Subject: Test bench for running multirotors

We are a small sheet-metal and machining shop that builds test equipment to order, mostly for universities and drone developers. They want a bench that holds a flying multirotor in one place while it turns freely in yaw, pitch and roll, so that they can tune a controller without crashing. We expect to sell 60 a year.

Drones weigh from 0.7 to 4 kg and measure up to 750 mm over their propellers. All three axes must turn without end, moved by the drone alone. Most drones bolt on by M3 squares of 30.5 or 45 mm; some have neither. Each has its centre of gravity somewhere else, so the user must be able to balance it by hand. Each axis must also lock on its own in the level position, against 7 N m.

A PC must get all three angles in steps of 0.1 degree or finer, correct from switch-on. Six spare wires, 2 A each, must reach the drone. The supply is 12 V, 60 W at most, with no mains inside.

The bench must stand free on a laboratory floor under 40 N of thrust in any direction. For stronger drones, users bolt it to a table with M8 bolts. It may be 1300 mm long and 1400 mm high, must pass an 800 mm door with the drone off, and may weigh 25 kg. It works indoors, in dry air, with constant vibration.

It should cost us no more than 2,500 euros to build. Two fitters do all assembly. We cannot pay for moulds, and only for one modest tool.

## Design

**What the drone asks of the bench**

The drone weighs up to 4 kg and pushes with 40 N in any direction. I allow 5.4 kg for the moving rings and bar. The yaw pivots then see (4 + 5.4) × 9.81 + 40 = 132 N at worst. These loads are small. Clearance, balance and tipping decide the design.

**1. Endless turning: nested rings**

A ball joint on a post is cheaper, but the post stops the tilt. I nest two rings and a crossbar. The frame carries the yaw ring, the yaw ring carries the pitch ring, and the pitch ring carries the bar in roll. All three axes cross 670 mm above the floor.

**2. Ring shape within 1300 mm**

- The pitch ring is 900 mm across flats outside and 856 mm inside. A 750 mm drone keeps 53 mm to the ring on each side.
- A square ring of that width has corners 450 × √2 = 636 mm from the yaw axis. With 30 mm uprights the frame would be 1333 mm long, which is too much.
- A round hoop fits, but a thin rectangular tube wrinkles when it is rolled.
- An octagon has its corners at 487 mm and needs only straight tube with one mitre angle, 22.5 degrees.
- The yaw ring is 980 mm wide. Its upright sides are 54 mm longer than the other six. The roll lock's knob, drawn back, sweeps 475 mm from the pitch axis. A regular ring would leave 468 mm, and this one leaves 495 mm.

**3. Ring material at this price**

Carbon tube would lower the inertia, but its price does not suit a 2,500 euro bench. I use 6063-T6 tube, 22 mm radially, 45 mm deep, with a 1.5 mm wall. The depth resists bending when a ring lies level, and the closed section resists twist. The tube is extruded to order, and its die is the one tool we pay for. Welding would soften and warp the thin walls, so 1.5 mm gussets are riveted on both faces of every corner.

The price of aluminium is inertia. The pitch ring's bare tube weighs about 1.5 kg and adds roughly 0.15 kg m² about the pitch axis, so a drone responds more slowly than in free flight.

**4. Standing free without ballast**

The frame is 165 mm deep. On its legs alone, 40 N at 640 mm height would need 40 × 645 / 82.5 = 313 N of weight, or 32 kg. The limit is 25 kg. Instead a 691 mm floor rail lies across each end. With the lightest drone the bench weighs about 208 N and tips at 208 × 345.5 / 754 = 95 N, thrust at its worst slant. At the point of tipping the rail's bending stress is about 15 MPa. The end caps bring the width to 699 mm, which passes the door.

**5. A frame two fitters can bolt up**

The frame is slotted 30 × 30 profile, sawn square. A welded frame would need straightening and drilled fixing points. Hammer nuts go anywhere in the slots. Folded caps join the top corners, and bought die-cast brackets do most of the rest.

**6. Six equal pivots that forgive riveted rings**

- Opposed seats in a riveted ring are never quite parallel. Deep-groove bearings would bind, so each pivot has a self-aligning 1201 bearing, 12 × 32 × 10 mm, good for 2.5 degrees.
- Its static rating is 1430 N. If one yaw pivot took all 132 N along its axis, where load counts about double, it would see some 265 N.
- The bearing sits in a turned 6061 housing, on a hollow shaft of stainless steel 303.
- Two shims and circlips locate every bearing endwise, so the slip rings carry no weight. The rings must flex to absorb length errors.
- The whole cartridge enters from outside: on the rings through a 92 × 40 mm window, on the frame between the rails. Four M3 screws hold it.

There are no motors or gears. The drone works only against bearing and slip ring friction, and inertia.

**7. Angles and wires across endless joints**

One end of each axis has a 12-bit absolute magnetic encoder: 360 / 4096 = 0.088 degree. The other end has a 12-way slip ring, with up to six ways for the sensors and six spare. Cables run inside the tubes and in the profile slots. A silicone sleeve drives each slip ring and lines its shaft.

**8. Balancing different drones**

The bar hangs on two slotted brackets and moves 20 mm up and 40 mm down. The adapter plate has slots for both M3 squares and for straps. It gives at least 22 mm of trim each way fore and aft, and 5 mm sideways. A light drone stands on 50 mm standoffs in place of the 10 mm ones, and four of them are packed with every bench. With 40 N at each end, the bar's 25 mm tubes see 40 × 285 / 2 = 5.7 N m each at the outer mount rivets, about 8 MPa.

**9. Locks at home**

Bought index plungers with a rest position stand beside the encoders. The pin's steady 400 N at 36 mm holds 14 N m, and yaw has a 46 mm lever. The lock is not a handle: 32 N at the pitch ring's rim already reaches the pin's steady rating. A 100 N push puts 1250 N on the bearing, and three times its rating on the pin. Whether pin and dowel survive that has to be worked out before release, and users must be warned.

**10. Electronics beside a turning ring**

The acquisition board, switch and sockets sit in a lower corner of the frame. A square box 245 mm high would have its corner 321 mm from the yaw axis and 355 mm above the floor. The ring's outside is at about 271 mm there, so they would collide. A 45 degree slope follows the ring.

**Making**

- Profile and tubes: sawn or mitred. The tubes are then drilled in jigs, and ring sides at the pivots are also milled.
- Plates, gussets, corner caps and height brackets: laser-cut 5052, folded where needed. No moulds.
- Housings, shafts, spacers and hub washers: turned.
- Encoder caps and arm plugs: printed in PA12 powder.
- Bought: bearings, slip rings, plungers, corner brackets, nuts, connectors, switch.

**Assembly and service**

1. Bolt up two decks and two ends in a flat jig, then join them.
2. Wire the end panel and close the corner box.
3. Build the six cartridges on the bench.
4. Lay the harnesses in the ring tubes, then rivet the rings.
5. For each axis, fit the encoder cartridge, screw the inner member (yaw ring, pitch ring, then crossbar) to its shaft, then push in the slip ring cartridge and screw that on too.
6. Screw on the adapter plate, lock all axes at home and zero the encoders.

Screws in metal threads get threadlocker against vibration. The encoder caps' and slip rings' set screws go in dry, with a nylon patch. A slip ring cartridge comes out from outside as a unit. On pitch and roll the encoder's cartridge does so only after its lock arm is taken off on the inside.

**Check against the brief**

Two changes called for below are not yet in the model: it still has the cable loop within a trimmed propeller's reach, and it has no cage.

- Drone size, 750 mm: met at the ring's sides, with 53 mm clear when level and centred. Trimmed 5 mm sideways and rolled, blade tips still pass up to √(428² − 380²) = 197 mm above the roll axis. At the bar's clamp screws 27 mm remain, and 5 mm with 22 mm of trim. Equally long slots for the 30.5 mm square would allow 29 mm of trim, at which a drone of this size could touch them. Those slots are therefore 2 × 7 = 14 mm shorter than the 45 mm square's, which keeps the 5 mm. Over the bar's near end the need is missed: the cable loop behind the bracket reaches in to about 374 mm from the pitch axis, and a trimmed propeller reaches out to 375 + 22 = 397 mm. Before release, the loop must be held clear of it at every height of the bar. How the loop takes up 60 mm of travel in the 10 mm left behind the bracket has to be worked out, and a propeller that passes over the bar is to be tested there.
- Payload, 4 kg: met on bearing loads, 265 of 1430 N, and on the bar, 8 MPa, or 24 at a rivet hole's edge, against a fatigue strength of about 69 MPa. The yaw ring's hub sides, weakened by 38 mm access holes, aren't shown to hold: their bending stress must be worked out before release. Sag of the yaw ring and top deck, estimated at 2.7 mm, is to be tested.
- Endless turning: met on all axes for clearance, with 495 − 475 = 20 mm in pitch, 536 − 515 = 21 mm at the uprights, and 13 − 10.6 = 2.4 mm over the yaw plates' screw heads, to be checked under load. That a 0.7 kg drone can turn yaw against the friction isn't shown: both torques are to be measured.
- M3 squares, and drones with neither: met.
- Balance from 0.7 kg: met by estimate, on the 50 mm standoffs and with the bar fully up. Bar and adapter plate then weigh about 1.08 kg, centred 24.5 mm below the roll axis, so a 700 g drone needs its centre of gravity 1.08 × 24.5 / 0.7 = 38 mm above the axis. That is 9 mm above the plate. On the 10 mm standoffs it would be 56 mm, and on 30 mm ones still 32 mm, too much for a flat drone. A flat drone is to be tried on the bench.
- Locks, 7 N m: met. The pitch dowel bears on 1 mm of the tube wall above its chamfer, with 490 / (4 × 1.0) = 122 MPa against the 170 MPa minimum yield of 6063-T6.
- Angle steps: met, 0.088 degree. Accuracy and the PC link are to be tested.
- Correct from switch-on: met by absolute encoders.
- Six spare wires, 2 A: slip rings and connectors are rated for it, but the cores aren't shown to bear it. How warm the thin cores get in their 3 mm bundles has to be worked out from their section before release, and is to be tested.
- 12 V, 60 W, no mains: met, 12 × 0.1 = 1.2 W from an outside desk supply.
- Free standing at 40 N: met against tipping, at 95 N. Sliding starts at an estimated 60 N, to be tested on the user's floor.
- M8 table bolts: met. The legs are tapped 20 mm deep, and the floor rails come off first.
- Length: met by the bench alone, 1153 mm over cap screws and power socket. With its cage it is missed. The shop must still be asked whether the 1300 mm, and the 25 kg below, bind the cage too.
- Height: met by the bench alone, 1245 mm with the yaw knob drawn. The cage's height is still open.
- Door: met, 699 mm, with the rings turned into the frame's plane and tied. In use they sweep 515 mm from the yaw axis, well beyond the floor rails, so people must keep clear. Before release, a free-standing mesh cage must close off that sweep and stop a broken blade, with a roof, as a tilted drone throws blades upward too, and with the drone started from outside it. Its mesh, size and distance have to be worked out and tested with a breaking propeller; it must come apart for the door, adds cost and mass, and takes floor beyond the 1300 mm.
- Mass, 25 kg: about 20.5 kg by estimate without the cage, to be weighed. That leaves 4.5 kg for the cage, which it will probably exceed.
- Vibration: to be tested.
- Dry indoor air: met, as all mild steel is painted, plated or blackened.
- Cost: not costed. Bench and cage must be priced against the 2,500 euros before release. Aluminium rings, straight tube, stock profile and six equal pivots serve it.

design.py (build123d, millimetres) builds the pieces and their assembly, and ends with product, the parts list, where each made piece names the folder of its shop programs. Its other words: bodies: what moves as one, the first standing still; joins: how the copies of a body hold; joints: a tree, each at 0 in the pose drawn; holds_by: the pair that keeps a setting, or hand, or load; stops: copies that meet at the end of a range; cables: drawn only; order: each copy with the way it comes from, and how far; show: about six seconds of the product at work; carries: the load of its use; yearly: how many are made in a year; spec: the ratings, loads, sizes and flows of such a product; drives: what moves each axis; tools: tool points with their payload. Part 1 of 3:

FILE: design.py
"""Three-axis multirotor test bench, medium size: a passive yaw-pitch-roll gimbal with three absolute encoders."""

import math
from collections import defaultdict

from build123d import *


PITCH, ROLL = 27, -16

# Frame
LENGTH, HEIGHT, DEPTH = 1132, 1230, 165
LEG = 110  # floor to the bottom rails
MID_Z = 710  # middle cross members
FLOOR_RAIL_L = 691
END_CAP_T, END_CAP_PEG, END_CAP_GRIP = 4, 14, 0.08  # covers a floor rail's sawn end; its peg is pressed into the core hole
PROFILE, PROFILE_R = 30, 2
SLOT_W, SLOT_LIP, SLOT_CAVITY, SLOT_SIDE, SLOT_FLOOR = 8.2, 2.2, 16.8, 5.2, 9  # slot 8 of the 30 series, for M6 hammer nuts
CORE_D, VOID, VOID_AT = 6.8, 3.6, 11.5  # core hole and corner voids
ANCHOR_D, ANCHOR_DEPTH = 8, 20  # each leg's end is tapped M8, for a table's bolts in place of the floor rails
M3_CLEAR, M4_CLEAR, M6_CLEAR = 3.4, 4.5, 6.6
COAT_ROOM = 0.15  # what powder takes of a cut-out
PLATE_T, PLATE_R = 3, 2  # yaw plates and box
PLATE_SLOT = 20
YAW_PLATE_L, YAW_RAIL_SCREW, YAW_BRIDGE_SCREW = 185, 40, 30
BRACKET, BRACKET_W, BRACKET_T, BRACKET_HOLE = 35, 28, 4, 21
CAP_T, CAP_REACH, CAP_DROP, CAP_NOTCH = 2, 60, 32, 4
CAP_TOP_HOLES, CAP_FLAP_HOLES = (39, 52), (11, 24)

RAIL_L, CROSS_L = LENGTH - 2 * PROFILE, DEPTH - 2 * PROFILE
UPRIGHT_L = HEIGHT - PROFILE - CAP_T  # stands on a floor rail, and ends under the corner cap's bends
POST_X, RAIL_Y = (LENGTH - PROFILE) / 2, (DEPTH - PROFILE) / 2
LOW_Z, TOP_Z = LEG + PROFILE / 2, HEIGHT - PROFILE / 2
CENTRE_Z = (LOW_Z + TOP_Z) / 2  # where the three axes cross
BRIDGE_X = (YAW_PLATE_L - PROFILE) / 2

# Corner box; its sizes run from the frame's outer end and from the underside of the bottom rails
BOX = 245
BOX_RAIL_SCREWS, BOX_POST_SCREWS, BOX_FLOOR_SCREWS = (-195, -45), (58, 197), (-195, -79)
BOX_BRACE_SCREW = 98  # each way from the brace's middle
SLOPE_L = (BOX - PROFILE) * math.sqrt(2)
BRACE_L = SLOPE_L - PROFILE
BRACE_AT = (BOX + PROFILE) / 2 - PROFILE / 2 / math.sqrt(2)
TOE_AT, TOE_SCREW = PROFILE / 2 - BOX, 30  # cross member under the slope's foot

# End panel: across from the middle, and up
PANEL_T = 2  # with its powder it stays within the reach of the switch's snaps
INLET_AT = (0, 60)  # round 12 V socket
SWITCH_AT, SWITCH_CUT = (39, 160), (22, 19.2)
BUTTON_AT, SOCKET_AT, FITTING_HOLE = (-39, 120), (39, 120), 12.4  # zero button and GX12 socket; the inlet has the same hole
USB_CUT = (13.6, 14.6)  # USB-B socket
PIPE_D = 3

# Acquisition board
BOARD, BOARD_T, BOARD_R, BOARD_Z, BOARD_POST = (48, 84), 1.6, 2, 127, 12
BOARD_HOLES, BOARD_HOLE_D = [(x, y) for y in (-37.5, 37.5) for x in (-19.5, 19.5)], 3.2
USB_AT, LAMPS = (0, -31), [(x, -13) for x in (-12, -4, 4, 12)]
HEADERS = {"power": (2, 0, 37, 0), "button": (2, -19, -1, 90), "yaw": (5, -19, 18, 90), "rings": (6, 19, 16, 90)}  # ways, x, y, turn
XH_PITCH, XH_DEPTH, XH_H, XH_MATED = 2.5, 5.8, 7, 9.8  # JST XH
SH_PITCH, SH_DEPTH, SH_H, SH_MATED = 1, 2.9, 4.3, 6.3  # JST SH
LINK_PITCH, LINK_DEPTH, FLAT_LINK_DEPTH, LINK_L, LINK_MATED = 2, 7, 5, 12, 16  # wire connectors at the slip rings, of two rows and of one

RING_W, RING_H, TUBE_R = 22, 45, 2  # extruded to order
WALL, ARM_WALL = 1.5, 1.2  # of the rings and of the crossbar
MITRE = 22.5
YAW_FLATS, YAW_STRETCH, PITCH_FLATS = 980, 54, 900  # the yaw ring's upright sides are longer than its other six
GUSSET_T, GUSSET_W, GUSSET_L, GUSSET_R = 1.5, 19, 66, 6
GUSSET_HOLES = (20, 50)  # from the corner
RIVET_D, RIVET_HOLE = 4, 4.2
WINDOW, WINDOW_R, ACCESS_D = (92, 40), 6, 38
CLIP_X = -148
CABLE_D, SENSOR_D = 3, 2.2  # sleeved bundles of up to 12 thin cores and of 5, each drawn as one cable
CLIP_EYE, CLIP_BAND, CLIP_LEGS = 9.5, 1.2, 2.6  # nylon P-clip behind that rivet
PAD_T, PAD_AT, PAD_SQUEEZE, PAD_SLIT = 12, 70, 0.6, 1  # foam pads that keep the harness off mitres and rivets, from the corner

SLANT = math.tan(math.radians(MITRE))
YAW_SIDE, PITCH_SIDE = ((flats - RING_W) * SLANT for flats in (YAW_FLATS, PITCH_FLATS))  # on the centre line

# Pivot cartridge: z runs outward along the axis, from the face that its housing seats on
HOUSING_FLANGE_D, HOUSING_FLATS, FLANGE_T = 53, 39, 4.5  # the flats pass the window
HOUSING_D, HOUSING_END, HOUSING_STEP, NECK_D, HOUSING_L = 37, -6.5, 11.5, 28, 19.5
HOUSING_HOLE, HOUSING_SCREW, CLINCH_HOLE = 37.1, (18, 15), 4.2
BEARING_BORE, BEARING_D, BEARING_W, BEARING_Z = 12, 32, 10, -3  # 1201, self-aligning: it lets the rings twist and the crossbar sag by 2.5 degrees
BEARING_INNER_D, BEARING_OUTER_BORE = 21.8, 22.2  # its balls are left out
SHIM_T, SHIM_BORE = 1, 26  # two shims locate each bearing, which keeps the gimbal's weight off the slip rings; the octagons flex to take up their scatter
JOURNAL_D = BEARING_BORE + 0.01  # m5; the outer ring slides in H7
SHOULDER_BORE, RELIEF_D, RELIEF_DEPTH = 19, 27, 1.5
SEAT_D, SEAT_Z, SET_SCREW_Z = 22.2, 12.5, 16.5
CLIP_T, GROOVE_W, SHAFT_GROOVE_D = 1, 1.1, 11.5
BORE_CLIP_T, BORE_GROOVE_W, BORE_GROOVE_D = 1.2, 1.3, 33.7  # DIN 472
REACH = 13  # from the housing's seat to the face of the shaft's flange
SHAFT_FLANGE_D, SHAFT_SHOULDER_D, SHAFT_END, SHAFT_BORE = 36, 17, 9, 9.5  # the flange passes the housing's hole
HUB_PCD, PILOT_D, PILOT_DEPTH, PILOT_PLAY, HUB_BORE = 25, 17, 2, 0.06, 14.5  # the bore passes a slip ring's plug
DOWEL_D, DOWEL_Y, DOWEL_L, SHORT_DOWEL_L = 4, 7, 12, 6
DOWEL_CLEAR = 4.1  # the pilot and the first dowel locate a spacer or lock arm, and the second dowel only passes through it
LEAD_IN = 0.3
SPACER_T, SPACER_PILOT = 6.5, 1.7
HUB_WASHER_D, HUB_WASHER_T, HUB_WASHER_PILOT = 36, 3, WALL + SPACER_PILOT
MAGNET_D, MAGNET_H, CUP_L, CUP_RIM_D, CUP_RIM, GLUE_GAP = 6, 2.5, 6, 11, 0.5, 0.06
ENCODER_D, ENCODER_CAP_D, ENCODER_CAP_BORE, ENCODER_CAP_H, ENCODER_CAP_TOP = 22.1, 21.9, 17, 8, 1.2
KEY_W, KEY_DEPTH, PLUG_WINDOW = 3, 2, (10, 6)
SLIP_D, SLIP_L, SLIP_ROTOR_D, SLIP_ROTOR_L, SLIP_LEAD_Z = 22, 26, 7.8, 8.5, 24
SLEEVE_D, SLEEVE_BORE, SLEEVE_L, SLEEVE_Z = 9.7, 7.5, 30, -19  # drives the slip ring's rotor, and lines the leads' way through shaft and spacer
PITCH_OF = {3: 0.5, 4: 0.7, 6: 1, 8: 1.25}

# Axis locks: index plungers with a rest position, 0.1 of play at the pin, or one count of the encoder each way. Their steady 400 N hold 14 N m,
# twice the heaviest drone's torque. A push of 100 N on a locked ring's rim puts 1250 N on the bearing, whose static rating is 1430 N.
# The knobs stand outside the windows, where fingers can grip them
LOCK_R, YAW_LOCK_R, LOCK_GAP, LOCK_HOLE = 36, 46, 1, 12.1
PLUNGER_D, PLUNGER_PITCH, PLUNGER_THREAD, PLUNGER_PIN, PLUNGER_TRAVEL = 12, 1.5, 20, 6, 6
PLUNGER_FLATS, PLUNGER_HEX, KNOB_D, KNOB_H = 14, 7, 25, 24
BLOCK, BLOCK_R, BLOCK_SCREW = (18, 36), 4, 13.5
LOCK_TIP_R = 8

BEARING_TOP = BEARING_Z + BEARING_W
ROTOR_END = SEAT_Z - SLIP_ROTOR_L + 0.1
BLOCK_T = PLUNGER_THREAD + LOCK_GAP - REACH
HOUSING_HOLES = [(x * HOUSING_SCREW[0], y * HOUSING_SCREW[1]) for x, y in ((1, 1), (-1, 1), (-1, -1), (1, -1))]
HUB_HOLES = [(x * HUB_PCD / 2, y * HUB_PCD / 2) for x, y in ((1, 0), (0, 1), (-1, 0), (0, -1))]
DOWELS = [(HUB_PCD / 2, DOWEL_Y), (HUB_PCD / 2, -DOWEL_Y)]  # the first clocks a ring; both guide a height bracket
YAW_DOWEL, PITCH_DOWEL = (HUB_PCD / 2, -DOWEL_Y), (DOWEL_Y, HUB_PCD / 2)  # in a hub side: along it and across
BLOCK_HOLES = [(0, -BLOCK_SCREW), (0, BLOCK_SCREW)]

# Crossbar: z from the roll axis
ARM, ARM_X, ARM_END = 25, 23.5, 407
MOUNT_FLATS, MOUNT_L, MOUNT_Z = 180, 292, -45
MOUNT_ARM_RIVETS, FOOT_RIVETS, MOUNT_TUBE_RIVET = (104, 125), (372, 393), 18
HEIGHT_T, HEIGHT_W, HEIGHT_FOOT, HEIGHT_TOP, HEIGHT_TOP_R = 3, 68, 56, 61, 22
HEIGHT_DOWN, HEIGHT_UP = 40, 20  # the bar's travel from where it stands
SIDE_SLOT, GUIDE_W, GUIDE_BLANK_W = (-30, 50), 4.1, 3.5  # one side slot is milled to guide the dowels
ARM_CABLE_Y, ARM_CABLE_D = 345, 8
ARM_PLUG_T, ARM_PLUG_L, ARM_PLUG_WALL, ARM_PLUG_PLAY = 2, 9, 1.5, 0.4
RIVET_NUT_D, RIVET_NUT_HOLE, RIVET_NUT_HEAD, DRONE_POST = 5.9, 6.1, 1, 10  # to balance, a light drone stands on standoffs of 50, and four of them are packed with every bench

# Adapter plate under the drone
ADAPTER, ADAPTER_WINDOW = (136, 124), (21, 80)
PATTERNS, PATTERN_SLOTS = (30.5, 45), (78, 92)  # the two standard squares of M3 screws; their slots trim a drone fore and aft, by 22 each way, which keeps its propellers off the clamp screws
STRAP_X, STRAP_SLOT = 38, (60, 4)  # for a drone with neither
SIDE_TRIM = 5  # each way

ARM_TOP = MOUNT_Z - GUSSET_T
ARM_Z, ARM_L, ARM_Y = ARM_TOP - ARM / 2, ARM_END - MOUNT_FLATS / 2, (ARM_END + MOUNT_FLATS / 2) / 2
MOUNT_SIDE = (MOUNT_FLATS - ARM) * SLANT
BAR_END = PITCH_FLATS / 2 - RING_W + WALL - REACH - SPACER_T  # outer face of a height bracket
MOUNT_SIDES = (0, 1, 3, 4, 5, 7)  # the octagon is open toward the arms
POST_AT = (MOUNT_FLATS - ARM) / 2 / math.sqrt(2)  # in the middle of the four slanted tubes
POSTS = [(x * POST_AT, y * POST_AT) for y in (-1, 1) for x in (-1, 1)]
ADAPTER_Z = MOUNT_Z + RIVET_NUT_HEAD + DRONE_POST
TRIM = (PATTERN_SLOTS[1] - PATTERNS[1] - 3) / 2  # the drone's travel each way, until its screws meet the slots' ends

# The quadcopter on test, a 450 class frame with 10 inch propellers; its own screws and most of its wiring are left off
DRONE_PLATE_T, DRONE_ROOM, DRONE_BOSS = 1.6, 36, 6
DRONE_HOLES = [(x * PATTERNS[1] / 2, y * PATTERNS[1] / 2) for y in (-1, 1) for x in (-1, 1)]
MOTOR_R, MOTOR_Z, MOTOR_D, MOTOR_BASE, MOTOR_H = 228, 2, 28, 7, 28
PROPELLER_ANGLES = (131, 87, 135, 18)
BATTERY, BATTERY_Y, STRAP_Y = (45, 150, 43), -46, -36
XT60, PLUG_AT = (15, 24, 8), (30, -104, 2)
DRONE_LEAD = [(14, 44, 0), (21, 44, 38), (11, 42, 75), (-11, 40, 108)]  # from the deck
GPS_AT, GPS_D, GPS_TOP = (-47, -3), 70, 120

DRONE_Z = ADAPTER_Z + PLATE_T + DRONE_BOSS
DECK_Z = DRONE_Z + DRONE_PLATE_T + DRONE_ROOM

UP, DOWN = (Align.CENTER, Align.CENTER, Align.MIN), (Align.CENTER, Align.CENTER, Align.MAX)


# Sketches that several pieces share


def half_section(*points):
    """The section of a turned piece, from (diameter, z)."""
    with BuildSketch(Plane.XZ) as section:
        Polygon(*[(d / 2, z) for d, z in points], align=None)
    return section.sketch


def profile_section():
    face, cavity = PROFILE / 2, SLOT_CAVITY / 2
    half = [(SLOT_W / 2, face), (SLOT_W / 2, face - SLOT_LIP), (cavity, face - SLOT_LIP), (cavity, face - SLOT_SIDE), (cavity - SLOT_FLOOR + SLOT_SIDE, face - SLOT_FLOOR)]
    with BuildSketch() as section:
        RectangleRounded(PROFILE, PROFILE, PROFILE_R)
        with PolarLocations(0, 4):
            Polygon(*half[::-1], *[(-x, y) for x, y in half], align=None, mode=Mode.SUBTRACT)
        Circle(CORE_D / 2, mode=Mode.SUBTRACT)
        with GridLocations(2 * VOID_AT, 2 * VOID_AT, 2, 2):
            Rectangle(VOID, VOID, mode=Mode.SUBTRACT)
    return section.sketch


def tube_section(w, h, wall):
    with BuildSketch() as section:
        RectangleRounded(w, h, TUBE_R)
        RectangleRounded(w - 2 * wall, h - 2 * wall, TUBE_R - wall, mode=Mode.SUBTRACT)
    return section.sketch


def cut_length(section, length, mitre=0):
    """A section along x, centred; mitres make its +y side the longer one."""
    with BuildPart() as bar:
        extrude(Plane.YZ * section, amount=length / 2 + PROFILE * bool(mitre), both=True)
        for side in (-1, 1) if mitre else ():
            split(bisect_by=Plane((side * length / 2, 0, 0), z_dir=(-side, math.tan(math.radians(mitre)), 0)))
    return bar.part


def block_screws(lock_r):
    return [(lock_r + x, y) for x, y in BLOCK_HOLES]


def pivot_holes(lock_r):
    """What a plate or wall needs to take a cartridge and a lock."""
    with BuildSketch() as holes:
        Circle(HOUSING_HOLE / 2)
        with Locations(*HOUSING_HOLES):
            Circle(CLINCH_HOLE / 2)
        with Locations((lock_r, 0)):
            Circle(LOCK_HOLE / 2)
        with Locations(*block_screws(lock_r)):
            Circle(M4_CLEAR / 2)
    return holes.sketch


def screw_slots(*screws):
    """Slots for M6 screws at (x, y, angle): each runs from just behind its screw that way."""
    with BuildSketch() as slots:
        for x, y, angle in screws:
            with Locations(Pos(x, y) * Rot(0, 0, angle) * Pos(PLATE_SLOT / 4, 0)):
                SlotOverall(PLATE_SLOT, M6_CLEAR)
    return slots.sketch


# Frame


def make_upright():
    """Its leg points to +x."""
    with BuildPart() as upright:
        add(cut_length(profile_section(), UPRIGHT_L))
        with Locations(Plane.YZ.offset(UPRIGHT_L / 2)):
            Cylinder(ANCHOR_D / 2, ANCHOR_DEPTH, align=DOWN, mode=Mode.SUBTRACT)
    return upright.part


def make_rail():
    return cut_length(profile_section(), RAIL_L)


def make_floor_rail():
    return cut_length(profile_section(), FLOOR_RAIL_L)


def make_cross_member():
    return cut_length(profile_section(), CROSS_L)


def make_brace():
    return cut_length(profile_section(), BRACE_L, 45)


def cap_top():
    """The corner cap's top: x and y run from the upright's outer corner along rail and cross member."""
    with BuildSketch() as top:
        Polygon((CAP_T, CAP_T), (CAP_REACH, CAP_T), (CAP_REACH, PROFILE), (PROFILE, CAP_REACH), (CAP_T, CAP_REACH), align=None)
        fillet([v for v in top.vertices() if max(v.X, v.Y) > PROFILE], PLATE_R)
        with Locations(*[spot for at in CAP_TOP_HOLES for spot in ((at, PROFILE / 2), (PROFILE / 2, at))]):
            Circle(M6_CLEAR / 2, mode=Mode.SUBTRACT)
    return top.sketch


def cap_flap():
    """A flap below its bend: x as on the top, y up from the frame's top face."""
    with BuildSketch() as flap:
        Polygon((CAP_NOTCH, -CAP_DROP), (PROFILE, -CAP_DROP), (PROFILE, -CAP_T), (CAP_NOTCH, -CAP_T), align=None)
        fillet(flap.vertices().group_by(Axis.Y)[0], PLATE_R)
        with Locations(*[(PROFILE / 2, -drop) for drop in CAP_FLAP_HOLES]):
            Circle(M6_CLEAR / 2, mode=Mode.SUBTRACT)
    return flap.sketch


def make_corner_cap():
    with BuildPart() as flap:
        extrude(Plane.XZ * cap_flap(), amount=CAP_T)
        revolve(flap.faces().sort_by(Axis.Z)[-1], Axis((0, CAP_T, -CAP_T), (-1, 0, 0)), 90)
    with BuildPart() as cap:
        extrude(cap_top(), amount=CAP_T)
        add(flap.part)
        mirror(flap.part, about=Plane((0, 0, 0), z_dir=(1, -1, 0)))
    return cap.part


YAW_RAIL_SCREWS = [(x * YAW_RAIL_SCREW, y * RAIL_Y, 90 + 90 * x) for y in (-1, 1) for x in (-1, 1)]
YAW_BRIDGE_SCREWS = [(x * BRIDGE_X, y * YAW_BRIDGE_SCREW, -90 * y) for x in (-1, 1) for y in (-1, 1)]


def yaw_plate_blank():
    with BuildSketch() as blank:
        RectangleRounded(YAW_PLATE_L, DEPTH, PLATE_R)
        add(screw_slots(*YAW_RAIL_SCREWS, *YAW_BRIDGE_SCREWS), mode=Mode.SUBTRACT)
    return blank.sketch


def make_yaw_plate():
    with BuildPart() as plate:
        extrude(yaw_plate_blank(), amount=PLATE_T)
        extrude(pivot_holes(YAW_LOCK_R), amount=PLATE_T, mode=Mode.SUBTRACT)
    return plate.part


# Corner box

BRACE_STEP = BOX_BRACE_SCREW / math.sqrt(2)
SIDE_SCREWS = [
    *[(x, PROFILE / 2, angle) for x, angle in zip(BOX_RAIL_SCREWS, (0, 180))],
    *[(-PROFILE / 2, z, -90) for z in BOX_POST_SCREWS],
    *[(k * BRACE_STEP - BRACE_AT, k * BRACE_STEP + BRACE_AT, angle) for k, angle in ((-1, 45), (0, 45), (1, 225))],
]
SLOPE_SCREWS = [(x * BOX_BRACE_SCREW, y * RAIL_Y, 0) for y in (-1, 1) for x in (-1, 1)]
PANEL_SCREWS = [(y * RAIL_Y, z, angle) for y in (-1, 1) for z, angle in zip(BOX_POST_SCREWS, (90, -90))]
FLOOR_SCREWS = [*[(x, y * RAIL_Y, 0) for y in (-1, 1) for x in BOX_FLOOR_SCREWS], *[(TOE_AT, y * TOE_SCREW, -90 * y) for y in (-1, 1)]]


def make_box_side():
    tip = PROFILE + PLATE_T * math.sqrt(2)  # flush with the slope's outer face
    with BuildPart() as side:
        with BuildSketch() as flat:
            Polygon((PANEL_T, -PLATE_T), (PANEL_T, BOX), (-tip, BOX), (-BOX, tip), (-BOX, -PLATE_T), align=None)
            fillet(flat.vertices(), PLATE_R)
            add(screw_slots(*SIDE_SCREWS), mode=Mode.SUBTRACT)
        extrude(amount=PLATE_T)
    return side.part


def make_box_slope():
    with BuildPart() as slope:
        with BuildSketch():
            RectangleRounded(round(SLOPE_L) - 1, DEPTH - 1, PLATE_R)
            add(screw_slots(*SLOPE_SCREWS), mode=Mode.SUBTRACT)
        extrude(amount=PLATE_T)
    return slope.part


def make_box_floor():
    with BuildPart() as floor:
        with BuildSketch():
            with Locations((-(BOX + PROFILE) / 2, 0)):
                RectangleRounded(BOX - PROFILE - 1, DEPTH - 1, PLATE_R)
            add(screw_slots(*FLOOR_SCREWS), mode=Mode.SUBTRACT)
        extrude(amount=PLATE_T)
    return floor.part


def make_end_panel():
    with BuildPart() as panel:
        with BuildSketch():
            with Locations((0, (BOX - PLATE_T) / 2)):
                RectangleRounded(DEPTH - 1, BOX + PLATE_T, PLATE_R)
            add(screw_slots(*PANEL_SCREWS), mode=Mode.SUBTRACT)
            with Locations(SWITCH_AT):
                Rectangle(*[size + COAT_ROOM for size in SWITCH_CUT], mode=Mode.SUBTRACT)
            with Locations(INLET_AT, BUTTON_AT, SOCKET_AT):
                Circle(FITTING_HOLE / 2, mode=Mode.SUBTRACT)
            with Locations((0, BOARD_Z)):
                with Locations(USB_AT):
                    RectangleRounded(*USB_CUT, 0.5, mode=Mode.SUBTRACT)
                with Locations(*LAMPS, *BOARD_HOLES):
                    Circle(M3_CLEAR / 2, mode=Mode.SUBTRACT)
        extrude(amount=PANEL_T)
    return panel.part


def make_acquisition_board():
    with BuildPart() as board:
        with BuildSketch():
            RectangleRounded(*BOARD, BOARD_R)
            with Locations(*BOARD_HOLES):
                Circle(BOARD_HOLE_D / 2, mode=Mode.SUBTRACT)
        extrude(amount=BOARD_T)
    return board.part


# Rings: a side lies along x with its outer wall at +y


def side_rivets(length):
    return [side * (length / 2 - at) for side in (-1, 1) for at in GUSSET_HOLES]


def riveted_tube(w, h, wall, length, mitre, rivets):
    with BuildPart() as tube:
        add(cut_length(tube_section(w, h, wall), length, mitre))
        with Locations(*[(x, 0) for x in rivets]):
            Cylinder(RIVET_HOLE / 2, 2 * h, mode=Mode.SUBTRACT)
    return tube.part


def ring_side(length):
    return riveted_tube(RING_W, RING_H, WALL, length, MITRE, side_rivets(length))


def hub_side(length, fitted):
    """Is screwed to a shaft's flange, through the access hole in its inner wall. fitted: reamed holes, as (place, diameter)."""
    with BuildPart() as side:
        add(ring_side(length))
        with BuildSketch(Plane.XZ):
            Circle(ACCESS_D / 2)
        extrude(amount=RING_W, mode=Mode.SUBTRACT)
        with BuildSketch(Plane.XZ):
            Circle(PILOT_D / 2)
            with Locations(*HUB_HOLES):
                Circle(M4_CLEAR / 2)
            for at, d in fitted:
                with Locations(at):
                    Circle(d / 2)
        extrude(amount=-RING_W, mode=Mode.SUBTRACT)
    return side.part


def pivot_side(length):
    """Carries a cartridge on its inner wall, behind a window."""
    with BuildPart() as side:
        add(ring_side(length))
        extrude(Plane.XZ * pivot_holes(LOCK_R), amount=RING_W, mode=Mode.SUBTRACT)
        with BuildSketch(Plane.XZ):
            RectangleRounded(*WINDOW, WINDOW_R)
        extrude(amount=-RING_W, mode=Mode.SUBTRACT)
    return side.part


YAW_HUB_FITS = [(YAW_DOWEL, DOWEL_D), ((YAW_LOCK_R, 0), PLUNGER_PIN)]  # the yaw lock's pin enters the ring itself
PITCH_HUB_FITS = [(PITCH_DOWEL, DOWEL_D)]


def make_yaw_diagonal():
    return ring_side(YAW_SIDE)


def make_yaw_hub_side():
    return hub_side(YAW_SIDE, YAW_HUB_FITS)


def make_yaw_pivot_side():
    return pivot_side(YAW_SIDE + YAW_STRETCH)


def make_pitch_diagonal():
    return ring_side(PITCH_SIDE)


def make_pitch_hub_side():
    return hub_side(PITCH_SIDE, PITCH_HUB_FITS)


def make_pitch_pivot_side():
    with BuildPart() as side:
        add(pivot_side(PITCH_SIDE))
        with BuildSketch(Plane.XZ):
            with Locations((CLIP_X, 0)):
                Circle(RIVET_HOLE / 2)  # for the cable clip's rivet
        extrude(amount=-RING_W, mode=Mode.SUBTRACT)
    return side.part


GUSSET_LEGS = [Rot(0, 0, angle) for angle in (-MITRE, 180 + MITRE)]
GUSSET_RIVETS = [leg * Pos(at, 0) for leg in GUSSET_LEGS for at in GUSSET_HOLES]


def make_gusset():
    """The ring's corner lies at the origin and points to +y."""
    knee = GUSSET_W / 2 / math.cos(math.radians(MITRE))
    right, left = ([tuple((leg * Pos(GUSSET_L, y * GUSSET_W / 2)).position)[:2] for y in (-1, 1)] for leg in GUSSET_LEGS)
    with BuildPart() as gusset:
        with BuildSketch() as flat:
            Polygon((0, -knee), *right, (0, knee), *left, align=None)
            fillet([v for v in flat.vertices() if abs(v.X) > 1], GUSSET_R)
            fillet([v for v in flat.vertices() if abs(v.X) < 1], PLATE_R)
            with Locations(*GUSSET_RIVETS):
                Circle(RIVET_HOLE / 2, mode=Mode.SUBTRACT)
        extrude(amount=GUSSET_T)
    return gusset.part


def make_cable_pad():
    """Is slipped over the harness by its slit, and pushed into a tube."""
    w, h = (size - 2 * WALL + PAD_SQUEEZE for size in (RING_W, RING_H))
    with BuildPart() as pad:
        with BuildSketch():
            RectangleRounded(w, h, TUBE_R)
            Circle(CABLE_D / 2, mode=Mode.SUBTRACT)
            Rectangle(w, PAD_SLIT, align=(Align.MIN, Align.CENTER), mode=Mode.SUBTRACT)
        extrude(amount=PAD_T)
    return pad.part


# Pivot cartridge


def make_housing():
    floor, ceiling = BEARING_Z - SHIM_T, BEARING_TOP + SHIM_T
    groove, relief = floor - BORE_GROOVE_W, ceiling + RELIEF_DEPTH
    with BuildPart() as housing:
        revolve(half_section(
            (BEARING_D + 2 * LEAD_IN, HOUSING_END), (HOUSING_D - 4 * LEAD_IN, HOUSING_END), (HOUSING_D, HOUSING_END + 2 * LEAD_IN), (HOUSING_D, 0),
            (HOUSING_FLANGE_D - 2 * LEAD_IN, 0), (HOUSING_FLANGE_D, LEAD_IN), (HOUSING_FLANGE_D, FLANGE_T - LEAD_IN), (HOUSING_FLANGE_D - 2 * LEAD_IN, FLANGE_T),
            (HOUSING_D, FLANGE_T), (HOUSING_D, HOUSING_STEP - LEAD_IN), (HOUSING_D - 2 * LEAD_IN, HOUSING_STEP), (NECK_D, HOUSING_STEP), (NECK_D, HOUSING_L - LEAD_IN), (NECK_D - 2 * LEAD_IN, HOUSING_L),
            (SEAT_D + 2 * LEAD_IN, HOUSING_L), (SEAT_D, HOUSING_L - LEAD_IN), (SEAT_D, SEAT_Z), (SHOULDER_BORE, SEAT_Z), (SHOULDER_BORE, relief), (RELIEF_D, relief), (RELIEF_D, ceiling),
            (BEARING_D, ceiling), (BEARING_D, floor), (BORE_GROOVE_D, floor), (BORE_GROOVE_D, groove), (BEARING_D, groove), (BEARING_D, HOUSING_END + LEAD_IN)))
        Box(2 * HOUSING_FLANGE_D, HOUSING_FLATS, 4 * HOUSING_L, mode=Mode.INTERSECT)
        with Locations(*HOUSING_HOLES):
            Cylinder(M3_CLEAR / 2, FLANGE_T, align=UP, mode=Mode.SUBTRACT)
        with Locations(Pos(0, 0, SET_SCREW_Z) * Rot(0, -90, 0)):
            Cylinder(3 / 2, NECK_D, align=UP, mode=Mode.SUBTRACT)  # M3 set screw
    return housing.part


def hub_holes(screw_d, second_dowel_d):
    with BuildSketch() as holes:
        with Locations(*HUB_HOLES):
            Circle(screw_d / 2)
        for at, d in zip(DOWELS, (DOWEL_D, second_dowel_d)):
            with Locations(at):
                Circle(d / 2)
    return holes.sketch


def make_shaft():
    back, groove = FLANGE_T - REACH, BEARING_TOP + GROOVE_W
    with BuildPart() as shaft:
        revolve(half_section(
            (PILOT_D + 2 * LEAD_IN, -REACH), (SHAFT_FLANGE_D - 2 * LEAD_IN, -REACH), (SHAFT_FLANGE_D, LEAD_IN - REACH), (SHAFT_FLANGE_D, back - LEAD_IN),
            (SHAFT_FLANGE_D - 2 * LEAD_IN, back), (SHAFT_SHOULDER_D, back), (SHAFT_SHOULDER_D, BEARING_Z), (JOURNAL_D, BEARING_Z), (JOURNAL_D, BEARING_TOP),
            (SHAFT_GROOVE_D, BEARING_TOP), (SHAFT_GROOVE_D, groove), (JOURNAL_D, groove), (JOURNAL_D, SHAFT_END - LEAD_IN), (JOURNAL_D - 2 * LEAD_IN, SHAFT_END),
            (SHAFT_BORE + 2 * LEAD_IN, SHAFT_END), (SHAFT_BORE, SHAFT_END - LEAD_IN), (SHAFT_BORE, PILOT_DEPTH - REACH), (PILOT_D, PILOT_DEPTH - REACH), (PILOT_D, LEAD_IN - REACH)))
        extrude(Plane.XY.offset(-REACH) * hub_holes(4, DOWEL_D), amount=FLANGE_T, mode=Mode.SUBTRACT)  # M4
    return shaft.part


def disc_outline(d, t, pilot):
    """A disc under z = 0 with a pilot above it, as (diameter, z) from the pilot's end to the disc's back."""
    spigot = PILOT_D - PILOT_PLAY
    return [(spigot - 2 * LEAD_IN, pilot), (spigot, pilot - LEAD_IN), (spigot, 0), (d - 2 * LEAD_IN, 0), (d, -LEAD_IN), (d, LEAD_IN - t), (d - 2 * LEAD_IN, -t)]


def spacer_bore():
    """The plug's way, and the recess for a hub washer's pilot."""
    floor = PILOT_DEPTH - SPACER_T
    return half_section((0, SPACER_PILOT), (0, -SPACER_T), (PILOT_D + 2 * LEAD_IN, -SPACER_T), (PILOT_D, LEAD_IN - SPACER_T), (PILOT_D, floor), (HUB_BORE, floor), (HUB_BORE, SPACER_PILOT))


def make_spacer():
    with BuildPart() as spacer:
        revolve(half_section((0, SPACER_PILOT), *disc_outline(SHAFT_FLANGE_D, SPACER_T, SPACER_PILOT), (0, -SPACER_T)))
        revolve(spacer_bore(), mode=Mode.SUBTRACT)
        extrude(hub_holes(M4_CLEAR, DOWEL_CLEAR), amount=-SPACER_T, mode=Mode.SUBTRACT)
    return spacer.part


def make_hub_washer():
    with BuildPart() as washer:
        revolve(half_section((HUB_BORE, LEAD_IN - HUB_WASHER_T), (HUB_BORE + 2 * LEAD_IN, -HUB_WASHER_T), *disc_outline(HUB_WASHER_D, HUB_WASHER_T, HUB_WASHER_PILOT)[::-1], (HUB_BORE, HUB_WASHER_PILOT)))
        with Locations(*HUB_HOLES):
            Hole(M4_CLEAR / 2)
    return washer.part


def lock_arm_flank(stock=0):
    """Where the arm's straight flank leaves its hub, and where it meets its tip."""
    lean = math.acos((SHAFT_FLANGE_D / 2 - LOCK_TIP_R) / LOCK_R)
    return [(x + (r + stock) * math.cos(lean), (r + stock) * math.sin(lean)) for x, r in ((0, SHAFT_FLANGE_D / 2), (LOCK_R, LOCK_TIP_R))]


def make_lock_arm():
    """Takes the spacer's place at an encoder; the lock's pin enters its tip."""
    (a, b), (c, d) = lock_arm_flank()
    with BuildPart() as arm:
        with BuildSketch():
            with BuildLine():
                ThreePointArc((a, b), (-SHAFT_FLANGE_D / 2, 0), (a, -b))
                Line((a, -b), (c, -d))
                ThreePointArc((c, -d), (LOCK_R + LOCK_TIP_R, 0), (c, d))
                Line((c, d), (a, b))
            make_face()
            add(hub_holes(M4_CLEAR, DOWEL_CLEAR), mode=Mode.SUBTRACT)
        extrude(amount=-SPACER_T)
        with Locations((LOCK_R, 0)):
            CounterSinkHole(PLUNGER_PIN / 2, PLUNGER_PIN / 2 + LEAD_IN, counter_sink_angle=90)
        revolve(half_section((0, SPACER_PILOT), *disc_outline(SHAFT_FLANGE_D, SPACER_T, SPACER_PILOT)[:3], (0, 0)))
        revolve(spacer_bore(), mode=Mode.SUBTRACT)
    return arm.part


def block_blank():
    with BuildSketch() as blank:
        RectangleRounded(*BLOCK, BLOCK_R)
    return blank.sketch


def make_counterweight():
    """Is screwed on like a lock block, at the near roll pivot, and balances the far one's lock about the pitch axis."""
    with BuildPart() as weight:
        extrude(block_blank(), amount=BLOCK_T)
        with Locations(*BLOCK_HOLES):
            Hole(4 / 2)  # M4
    return weight.part


def make_lock_block():
    """Spans the tube, so that the plunger's side load goes into the side walls."""
    with BuildPart() as block:
        extrude(block_blank(), amount=BLOCK_T)
        Hole(PLUNGER_D / 2)  # M12 x 1.5
        with Locations(*BLOCK_HOLES):
            Hole(4 / 2)  # M4
    return block.part


def make_magnet_cup():
    """Its rim seats on the shaft's end at z = 0."""
    plug, pocket, floor = SHAFT_BORE - GLUE_GAP, MAGNET_D + GLUE_GAP, CUP_RIM - MAGNET_H
    with BuildPart() as cup:
        revolve(half_section((0, -CUP_L), (plug - 2 * LEAD_IN, -CUP_L), (plug, LEAD_IN - CUP_L), (plug, 0), (CUP_RIM_D, 0), (CUP_RIM_D, CUP_RIM), (pocket, CUP_RIM), (pocket, floor), (0, floor)))
    return cup.part


def make_encoder_board():
    with BuildPart() as board:
        with BuildSketch():
            Circle(ENCODER_D / 2)
            with Locations((0, ENCODER_D / 2)):
                RectangleRounded(KEY_W, 2 * KEY_DEPTH, 0.8, mode=Mode.SUBTRACT)
        extrude(amount=BOARD_T)
    return board.part


def make_encoder_cap():
    """The board is keyed and bonded to it, so that the set screw holds both."""
    with BuildPart() as cap:
        Cylinder(ENCODER_CAP_D / 2, ENCODER_CAP_H, align=UP)
        chamfer(cap.edges().group_by(Axis.Z)[-1], 2 * LEAD_IN)
        Cylinder(ENCODER_CAP_BORE / 2, ENCODER_CAP_H - ENCODER_CAP_TOP, align=UP, mode=Mode.SUBTRACT)
        with BuildSketch():
            RectangleRounded(*PLUG_WINDOW, 1)
        extrude(amount=ENCODER_CAP_H, mode=Mode.SUBTRACT)
        with Locations((0, (KEY_DEPTH - ENCODER_D) / 2, 0)):
            Box(KEY_W - 2 * LEAD_IN, KEY_DEPTH - 2 * LEAD_IN, BOARD_T - LEAD_IN, align=DOWN)
    return cap.part


# Crossbar

ARM_RIVETS = [y - ARM_Y for y in (*MOUNT_ARM_RIVETS, *FOOT_RIVETS)]
MOUNT_TUBES = [Rot(0, 0, 45 * k - 90) * Pos(0, (MOUNT_FLATS - ARM) / 2) for k in MOUNT_SIDES]
MOUNT_RIVETS = [
    *[Pos(x, side * y) for side in (-1, 1) for y in MOUNT_ARM_RIVETS for x in (-ARM_X, ARM_X)],
    *[tube * Pos(x, 0) for tube in MOUNT_TUBES for x in (-MOUNT_TUBE_RIVET, MOUNT_TUBE_RIVET)],
]
FOOT_HOLES = [(x, BAR_END - y) for y in FOOT_RIVETS for x in (-ARM_X, ARM_X)]
BEND_TOP = ARM_TOP + 2 * HEIGHT_T


def make_arm():
    with BuildPart() as arm:
        add(riveted_tube(ARM, ARM, ARM_WALL, ARM_L, 0, ARM_RIVETS))
        with BuildSketch(Plane.XZ):
            with Locations((ARM_CABLE_Y - ARM_Y, 0)):
                Circle(ARM_CABLE_D / 2)
        extrude(amount=-ARM, mode=Mode.SUBTRACT)
    return arm.part


def make_arm_plug():
    """Covers an arm's cut edge at z = 0."""
    bore = ARM - 2 * ARM_WALL - ARM_PLUG_PLAY
    with BuildPart() as plug:
        with BuildSketch():
            RectangleRounded(ARM, ARM, TUBE_R)
        extrude(amount=ARM_PLUG_T)
        chamfer(plug.edges().group_by(Axis.Z)[-1], 2 * LEAD_IN)
        with BuildSketch():
            RectangleRounded(bore, bore, TUBE_R - ARM_WALL)
            Rectangle(bore - 2 * ARM_PLUG_WALL, bore - 2 * ARM_PLUG_WALL, mode=Mode.SUBTRACT)
        extrude(amount=-ARM_PLUG_L)
        chamfer(plug.faces().sort_by(Axis.Z)[0].outer_wire().edges(), LEAD_IN)
    return plug.part


def make_mount_tube():
    with BuildPart() as tube:
        add(riveted_tube(ARM, ARM, ARM_WALL, MOUNT_SIDE, MITRE, (-MOUNT_TUBE_RIVET, MOUNT_TUBE_RIVET)))
        Cylinder(RIVET_NUT_HOLE / 2, ARM, align=UP, mode=Mode.SUBTRACT)
    return tube.part


def make_mount_plate():
    half = [(ARM_X + ARM / 2, -MOUNT_L / 2), (MOUNT_FLATS / 2, -MOUNT_FLATS / 2 * SLANT), (MOUNT_FLATS / 2, MOUNT_FLATS / 2 * SLANT), (ARM_X + ARM / 2, MOUNT_L / 2)]
    with BuildPart() as plate:
        with BuildSketch() as flat:
            Polygon(*half, *[(-x, -y) for x, y in half], align=None)
            RegularPolygon(MOUNT_FLATS / 2 - ARM, 8, major_radius=False, rotation=MITRE, mode=Mode.SUBTRACT)
            fillet(flat.vertices(), GUSSET_R)
            with Locations(*MOUNT_RIVETS):
                Circle(RIVET_HOLE / 2, mode=Mode.SUBTRACT)
            with Locations(*POSTS):
                Circle((RIVET_NUT_HOLE + COAT_ROOM) / 2, mode=Mode.SUBTRACT)
        extrude(amount=GUSSET_T)
    return plate.part


def make_adapter_plate():
    with BuildPart() as plate:
        with BuildSketch():
            RectangleRounded(*ADAPTER, GUSSET_R)
            RectangleRounded(*ADAPTER_WINDOW, GUSSET_R, mode=Mode.SUBTRACT)
            with Locations(*POSTS):
                SlotCenterToCenter(2 * SIDE_TRIM, M4_CLEAR, mode=Mode.SUBTRACT)
            for square, slot in zip(PATTERNS, PATTERN_SLOTS):
                with Locations((-square / 2, 0), (square / 2, 0)):
                    SlotOverall(slot, M3_CLEAR, rotation=90, mode=Mode.SUBTRACT)
            with Locations((-STRAP_X, 0), (STRAP_X, 0)):
                SlotOverall(*STRAP_SLOT, rotation=90, mode=Mode.SUBTRACT)
        extrude(amount=PLATE_T)
    return plate.part


def height_upright(guide=GUIDE_W):
    """The bracket above its bend, y from the roll axis. The middle slot's ends stop the travel."""
    centre, reach = HEIGHT_TOP - HEIGHT_TOP_R, (HUB_PCD + 4) / 2
    heel = Vector(HEIGHT_W / 2, BEND_TOP - centre)
    lean = math.atan2(heel.Y, heel.X) + math.acos(HEIGHT_TOP_R / heel.length)
    x, y = HEIGHT_TOP_R * math.cos(lean), centre + HEIGHT_TOP_R * math.sin(lean)
    with BuildSketch() as upright:
        with BuildLine():
            Polyline((-x, y), (-HEIGHT_W / 2, BEND_TOP), (HEIGHT_W / 2, BEND_TOP), (x, y))
            ThreePointArc((x, y), (0, HEIGHT_TOP), (-x, y))
        make_face()
        for across, width, low, high in ((0, M4_CLEAR, -reach - HEIGHT_UP, reach + HEIGHT_DOWN), (-HUB_PCD / 2, guide, *SIDE_SLOT), (HUB_PCD / 2, M4_CLEAR, *SIDE_SLOT)):
            with Locations((across, (low + high) / 2)):
                SlotOverall(high - low, width, rotation=90, mode=Mode.SUBTRACT)
    return upright.sketch


def height_foot():
    """The bracket's foot, y from the upright's outer face."""
    with BuildSketch() as foot:
        with Locations((0, HEIGHT_FOOT)):
            Rectangle(HEIGHT_W, HEIGHT_FOOT - 2 * HEIGHT_T, align=(Align.CENTER, Align.MAX))
        fillet(foot.vertices().group_by(Axis.Y)[-1], PLATE_R)
        with Locations(*FOOT_HOLES):
            Circle(RIVET_HOLE / 2, mode=Mode.SUBTRACT)
    return foot.sketch


def make_height_bracket():
    with BuildPart() as bracket:
        extrude(Plane.XY.offset(ARM_TOP) * height_foot(), amount=HEIGHT_T)
        revolve(bracket.faces().sort_by(Axis.Y)[0], Axis((0, 2 * HEIGHT_T, BEND_TOP), (-1, 0, 0)), 90)
        extrude(Plane.XZ * height_upright(), amount=-HEIGHT_T)
    return bracket.part


# Bought fasteners and bearings

CAP_HEADS = {3: (5.5, 2.5), 4: (7, 3), 6: (10, 5)}  # ISO 4762: head, key
BUTTON_HEADS = {3: (5.7, 1.65, 2), 4: (7.6, 2.2, 2.5)}  # ISO 7380: head, height, key
NUT_L, NUT_W, NUT_T, NUT_BEVEL, NUT_NECK = 16, 7.8, 4.2, 1.8, 1.6
NUT_SPRING = (6.4, 7.6)  # inside and outside
WASHER_T, SMALL_WASHER_T, BIG_WASHER_T, STANDOFF_FLATS = 0.8, 0.5, 1.6, 5.5
CLINCH_D, CLINCH_H, CLINCH_SHANK = 6.3, 1.5, 0.9
RIVET_NUT_L, RIVET_NUT_THREAD, POST_FLATS, POST_STUD, POST_DEPTH = 8.4, 4.5, 7, 10, 8


def hexagon(flats, z=0):
    with BuildSketch(Plane.XY.offset(z)) as shape:
        RegularPolygon(flats / 2, 6, major_radius=False)
    return shape.sketch


def make_cap_screw(d, length):
    head, key = CAP_HEADS[d]
    with BuildPart() as screw:
        revolve(half_section((0, -length), (0.8 * d, -length), (d, 0.1 * d - length), (d, 0), (head, 0), (head, 0.9 * d), (head - 0.2 * d, d), (0, d)))
        extrude(hexagon(key, d), amount=-0.55 * d, mode=Mode.SUBTRACT)
    return screw.part


def make_button_screw(d, length):
    head, height, key = BUTTON_HEADS[d]
    with BuildPart() as screw:
        with BuildSketch(Plane.XZ):
            with BuildLine():
                Polyline((0.55 * d, height), (0, height), (0, -length), (0.4 * d, -length), (d / 2, 0.1 * d - length), (d / 2, 0), (head / 2, 0), (head / 2, 0.15 * height))
                RadiusArc((head / 2, 0.15 * height), (0.55 * d, height), -d)
            make_face()
        revolve()
        extrude(hexagon(key, height), amount=-0.6 * height, mode=Mode.SUBTRACT)
    return screw.part


def make_set_screw():
    with BuildPart() as screw:
        revolve(half_section((0, -3), (2.3, -3), (3, -2.65), (3, 0), (0, 0)))
        extrude(hexagon(1.5), amount=-1.2, mode=Mode.SUBTRACT)
    return screw.part


def make_hammer_nut():
    """Its coil spring bears on the slot's floor and keeps it where it is put; nut and spring are one piece"""
    spring = make_ring(*NUT_SPRING, SLOT_FLOOR - SLOT_LIP - NUT_T)
    with BuildPart() as nut:
        with BuildSketch(Plane.YZ) as head:
            Rectangle(NUT_L, NUT_T, align=(Align.CENTER, Align.MAX))
            chamfer(head.vertices().group_by(Axis.Y)[0], NUT_BEVEL)
        extrude(amount=NUT_W / 2, both=True)
        for length, height, mode in ((NUT_L, -NUT_T, Mode.INTERSECT), (NUT_W, NUT_NECK, Mode.ADD)):
            with BuildSketch() as plan:
                Rectangle(NUT_W, length)
                fillet([v for v in plan.vertices() if v.X * v.Y > 0], 0.45 * NUT_W)  # two round corners let it turn one way
            extrude(amount=height, mode=mode)
        Cylinder(6 / 2, 4 * NUT_T, mode=Mode.SUBTRACT)
        with Locations((0, 0, SLOT_LIP - SLOT_FLOOR)):
            add(spring)
    return nut.part


def make_corner_bracket():
    """Die-cast, for profile 30: its legs lie along x and z."""
    with BuildPart() as bracket:
        with BuildSketch(Plane.XZ):
            Polygon((0, 0), (BRACKET, 0), (BRACKET, BRACKET_T), (BRACKET_T, BRACKET), (0, BRACKET), align=None)
        extrude(amount=BRACKET_W / 2, both=True)
        with Locations((BRACKET_T, 0, BRACKET_T)):
            Box(BRACKET, BRACKET_W - 6, BRACKET, align=(Align.MIN, Align.CENTER, Align.MIN), mode=Mode.SUBTRACT)
        with BuildSketch(Plane.XY, Plane.ZY):
            with Locations((BRACKET_HOLE, 0)):
                SlotOverall(12, M6_CLEAR)
        extrude(amount=BRACKET_T, both=True, mode=Mode.SUBTRACT)
    return bracket.part


def make_end_cap():
    """For profile 30, whose end lies at z = 0; the peg's ribs are left off"""
    with BuildPart() as cap:
        with BuildSketch():
            RectangleRounded(PROFILE, PROFILE, PROFILE_R)
        extrude(amount=END_CAP_T)
        Cylinder((CORE_D + END_CAP_GRIP) / 2, END_CAP_PEG, align=DOWN)
        chamfer([edge for k in (0, -1) for edge in cap.edges().group_by(Axis.Z)[k]], 2 * LEAD_IN)
    return cap.part


def make_rivet(grip):
    """A blind rivet as set; it is one piece with the stub of its mandrel"""
    head, rim, crown, bulb, mandrel = 8.4, 0.6, 1.7, 5.8, 2.45
    with BuildPart() as rivet:
        with BuildSketch(Plane.XZ):
            with BuildLine():
                Polyline((head / 2, rim), (head / 2, 0), (RIVET_D / 2, 0), (RIVET_D / 2, -grip), (bulb / 2, -grip), (bulb / 2, -grip - 0.4 * RIVET_D), (0.46 * RIVET_D, -grip - RIVET_D),
                         (0, -grip - RIVET_D), (0, crown - rim), (mandrel / 2, crown - rim), (mandrel / 2, crown))
                RadiusArc((mandrel / 2, crown), (head / 2, rim), head)
            make_face()
        revolve()
    return rivet.part


def make_ring(bore, d, h):
    with BuildPart() as ring:
        revolve(half_section((bore, 0), (d, 0), (d, h), (bore, h)))
    return ring.part


def make_bearing_outer():
    with BuildPart() as ring:
        add(make_ring(BEARING_OUTER_BORE, BEARING_D, BEARING_W))
        chamfer(ring.edges().filter_by(GeomType.CIRCLE).group_by(SortBy.RADIUS)[-1], LEAD_IN)
    return ring.part


def make_circlip(bore, d, t, gap):
    with BuildPart() as clip:
        add(make_ring(bore, d, t))
        Box(gap, d, 4 * t, align=(Align.CENTER, Align.MAX, Align.CENTER), mode=Mode.SUBTRACT)
    return clip.part


def make_nut(d, flats, h):
    with BuildPart() as nut:
        extrude(hexagon(flats), amount=h)
        Cylinder(d / 2, h, align=UP, mode=Mode.SUBTRACT)
    return nut.part


def make_clinch_nut():
    with BuildPart() as nut:
        revolve(half_section((3, -CLINCH_SHANK), (CLINCH_HOLE, -CLINCH_SHANK), (CLINCH_HOLE, 0), (CLINCH_D, 0), (CLINCH_D, CLINCH_H), (3, CLINCH_H)))
    return nut.part

def make_rivet_nut():
    """As set, with its neck folded to a collar behind plate and wall."""
    head, neck, collar, grip, plain = 9, 4.7, 8.1, GUSSET_T + ARM_WALL, RIVET_NUT_THREAD - RIVET_NUT_L
    with BuildPart() as nut:
        revolve(half_section(
            (neck, RIVET_NUT_HEAD), (head, RIVET_NUT_HEAD), (head, 0), (RIVET_NUT_D, 0), (RIVET_NUT_D, -grip), (collar, -grip), (collar, plain),
            (RIVET_NUT_D, plain), (RIVET_NUT_D, -RIVET_NUT_L), (4, -RIVET_NUT_L), (4, plain), (neck, plain)))
    return nut.part


def make_dowel(length):
    with BuildPart() as dowel:
        Cylinder(DOWEL_D / 2, length, align=UP)
        chamfer(dowel.edges().filter_by(GeomType.CIRCLE), 0.4)
    return dowel.part


def make_plunger_body():
    """Its hexagon seats on z = 0."""
    with BuildPart() as body:
        Cylinder(PLUNGER_D / 2, PLUNGER_THREAD, align=DOWN)
        chamfer(body.edges().group_by(Axis.Z)[0], 0.6 * PLUNGER_PITCH)
        extrude(hexagon(PLUNGER_FLATS), amount=PLUNGER_HEX)
        Cylinder(PLUNGER_PIN / 2 + 0.01, 4 * PLUNGER_THREAD, mode=Mode.SUBTRACT)
    return body.part


def make_plunger_pin():
    """With its knob, in the body's coordinates with the pin out."""
    low, r, tip = PLUNGER_HEX + 0.3, KNOB_D / 2, -PLUNGER_THREAD - PLUNGER_TRAVEL
    with BuildPart() as plunger:
        with Locations((0, 0, tip)):
            Cylinder((PLUNGER_PIN - 0.04) / 2, low + 1 - tip, align=UP)
        chamfer(plunger.edges().group_by(Axis.Z)[0], 0.08 * PLUNGER_PIN)
        with BuildSketch(Plane.XZ):
            with BuildLine():
                neck = Spline((0.62 * r, low), (0.94 * r, low + 0.55 * KNOB_H), tangents=((-0.1, 1), (1, 0.9)))
                rim = ThreePointArc(neck @ 1, (r, low + 0.65 * KNOB_H), (0.93 * r, low + 0.76 * KNOB_H))
                crown = Spline(rim @ 1, (0, low + KNOB_H), tangents=((-0.6, 0.5), (-1, 0)))
                Polyline(crown @ 1, (0, low), neck @ 0)
            make_face()
        revolve(axis=Axis.Z)
    return plunger.part


def make_drone_standoff():
    with BuildPart() as standoff:
        extrude(hexagon(POST_FLATS), amount=DRONE_POST)
        Cylinder(4 / 2, POST_STUD, align=DOWN)
        with Locations((0, 0, DRONE_POST)):
            Cylinder(4 / 2, POST_DEPTH, align=DOWN, mode=Mode.SUBTRACT)
    return standoff.part


def make_standoff(length):
    with BuildPart() as standoff:
        Cylinder(0.59 * STANDOFF_FLATS, length, align=UP)
        chamfer(standoff.edges().filter_by(GeomType.CIRCLE), 0.08 * STANDOFF_FLATS)
        with BuildSketch():
            RegularPolygon(STANDOFF_FLATS / 2, 6, major_radius=False, rotation=30)
        extrude(amount=length, mode=Mode.INTERSECT)
        Cylinder(3 / 2, length, align=UP, mode=Mode.SUBTRACT)
    return standoff.part


def make_magnet():
    with BuildPart() as magnet:
        Cylinder(MAGNET_D / 2, MAGNET_H, align=UP)
        chamfer(magnet.edges().filter_by(GeomType.CIRCLE), 0.15)
    return magnet.part


def make_grommet():
    """Its groove is closed on the arm's wall, whose outer face is z = 0."""
    bore, d, lip = 5, 12, 1.8
    with BuildPart() as grommet:
        revolve(half_section((bore, lip), (d, lip), (d, 0), (ARM_CABLE_D, 0), (ARM_CABLE_D, -ARM_WALL), (d, -ARM_WALL), (d, -ARM_WALL - lip), (bore, -ARM_WALL - lip)))
        fillet([edge for k in (0, -1) for edge in grommet.edges().group_by(Axis.Z)[k]], lip / 2)
    return grommet.part


def make_slot_clip():
    """Keeps cables in a slot: flush with the profile's face at z = 0, and barbed behind its lips."""
    side, wall, barb = SLOT_W / 2 - 0.1, 0.8, 0.5
    half = [(side, 0), (side, -SLOT_LIP), (side + barb, -SLOT_LIP), (side - 0.2, -SLOT_LIP - 1.2), (side - wall, -SLOT_LIP - 1.2), (side - wall, -wall)]
    with BuildPart() as clip:
        with BuildSketch(Plane.YZ):
            Polygon(*half, *[(-y, z) for y, z in half[::-1]], align=None)
        extrude(amount=5, both=True)
    return clip.part


def make_cable_clip():
    """The cable runs along y, and the rivet's hole lies at +x."""
    end, width, bend = 14.5, 10, 1 + CLIP_BAND / 2
    r, upper = (CABLE_D + CLIP_BAND) / 2, CLIP_LEGS - CLIP_BAND / 2
    middle = r + CLIP_BAND / 2
    fall = math.asin((middle - upper - bend) / (r + bend))
    knee = (r + bend) * math.cos(fall)
    with BuildPart() as clip:
        with BuildLine(Plane.XZ) as band:
            Line((end, CLIP_BAND / 2), (0, CLIP_BAND / 2))
            CenterArc((0, middle), r, -90, -270 - math.degrees(fall))
            CenterArc((knee, upper + bend), bend, 180 - math.degrees(fall), 90 + math.degrees(fall))
            Line((knee, upper), (end, upper))
        with BuildSketch(Plane((end, 0, CLIP_BAND / 2), x_dir=(0, 1, 0), z_dir=(-1, 0, 0))):
            Rectangle(width, CLIP_BAND)
        sweep(path=band.line)
        with Locations((CLIP_EYE, 0)):
            Cylinder(4.4 / 2, width, mode=Mode.SUBTRACT)
        fillet(clip.edges().filter_by(Axis.Z).group_by(Axis.X)[-1], 0.4 * width)
    return clip.part


# Bought electrical parts, with their outer sizes, mountings and terminals only

INLET_PINS, INLET_THREAD, INLET_BACK = [(2.2, 0), (-2.2, 0)], 10, 15  # plus, minus
SWITCH_TABS, SWITCH_BACK, ROCKER_TILT = [(x, y) for x in (0, 7) for y in (-5.5, 5.5)], 20, 10
BUTTON_BACK, BUTTON_TRAVEL, SOCKET_BACK = 23, 1.5, 10


def make_slip_ring_stator():
    with BuildPart() as stator:
        Cylinder(SLIP_D / 2, SLIP_L, align=UP)
        fillet(stator.edges().group_by(Axis.Z)[-1], 1.5)
        Cylinder(SLIP_ROTOR_D / 2 + 0.05, SLIP_ROTOR_L, align=UP, mode=Mode.SUBTRACT)
        with Locations((0, 0, SLIP_L)):
            Cylinder(4, 0.5, align=DOWN, mode=Mode.SUBTRACT)
    return stator.part


def make_slip_ring_rotor():
    with BuildPart() as rotor:
        Cylinder(SLIP_ROTOR_D / 2, 2 * SLIP_ROTOR_L - 0.2, align=UP)
    return rotor.part


def make_header(ways, pitch, depth, h):
    """A shrouded header, with a keyway in its front wall."""
    wall, length = depth / 7, (ways + 1) * pitch + 1
    with BuildPart() as header:
        Box(length, depth, h, align=UP)
        with Locations((0, 0, h / 4)):
            Box(length - 2 * wall, depth - 2 * wall, h, align=UP, mode=Mode.SUBTRACT)
        with Locations((0, -depth / 2, h / 4)):
            Box(pitch, depth, h, align=UP, mode=Mode.SUBTRACT)
    return header.part


def make_plug(ways, pitch, depth, h, mated):
    wall, length = depth / 7 + 0.03, (ways + 1) * pitch + 1
    with BuildPart() as plug:
        with Locations((0, 0, h / 4)):
            Box(length - 2 * wall, depth - 2 * wall, mated - h / 4, align=UP)
        with Locations((0, -depth / 4, h / 4)):
            Box(pitch - 0.2, depth / 2, h / 2, align=UP)  # key
    return plug.part


def make_light_pipe():
    with BuildPart() as pipe:
        tip = 2 - PANEL_T - BOARD_POST
        revolve(half_section((0, tip), (PIPE_D, tip), (PIPE_D, 0), (4, 0), (4, 0.4), (2.5, 0.9), (0, 1)))
    return pipe.part


def make_power_inlet():
    """Its flange lies on the panel's face at z = 0."""
    with BuildPart() as inlet:
        revolve(half_section((0, -INLET_THREAD), (12, -INLET_THREAD), (12, 0), (22, 0), (22, 2), (20, 3), (16, 3), (16, 10.5), (15, 11), (11, 11), (11, 2), (0, 2)))
        with Locations(*[(x, y, -INLET_BACK) for x, y in INLET_PINS]):
            Cylinder(0.8, INLET_BACK + 8, align=UP)
        with Locations((0, 5.5, 2)):
            Box(2, 2, 9, align=UP)  # key
    return inlet.part


def make_switch_housing():
    w, h = SWITCH_CUT
    with BuildPart() as housing:
        with BuildSketch():
            RectangleRounded(21, 24, 1)
        extrude(amount=2)
        Box(h - 0.3, w - 0.3, 12.5, align=DOWN)
        with BuildSketch(Plane.XZ):  # snaps; of their steps only the one that catches is drawn
            Polygon((h / 2 - 0.2, -9), (h / 2 + 0.5, -PANEL_T - 0.25), (h / 2 - 0.2, -PANEL_T - 0.25), align=None)
            mirror(about=Plane.YZ)
        extrude(amount=5, both=True)
        with Locations((0, 0, -4.6)):
            Box(h - 2.5, w - 1.7, 10, align=UP, mode=Mode.SUBTRACT)
        with Locations(Pos(0, 0, 1) * Rot(90, 0, 0)):
            Cylinder(0.65, w - 0.8, mode=Mode.SUBTRACT)
        with Locations(*[(x, y, -SWITCH_BACK) for x, y in SWITCH_TABS]):
            Box(0.8, 4.8, 8, align=UP)
    return housing.part


def make_switch_rocker():
    """About its pivot."""
    with BuildPart() as rocker:
        with BuildSketch(Plane.XZ):
            Circle(8.3)
            Polygon((0, 1.3), (-8.3, 2.8), (-8.3, -2), (8.3, -2), (8.3, 2.8), align=None, mode=Mode.INTERSECT)
        extrude(amount=SWITCH_CUT[0] / 2 - 1, both=True)
        Cylinder(0.6, SWITCH_CUT[0] - 0.9, rotation=(90, 0, 0))
    return rocker.part
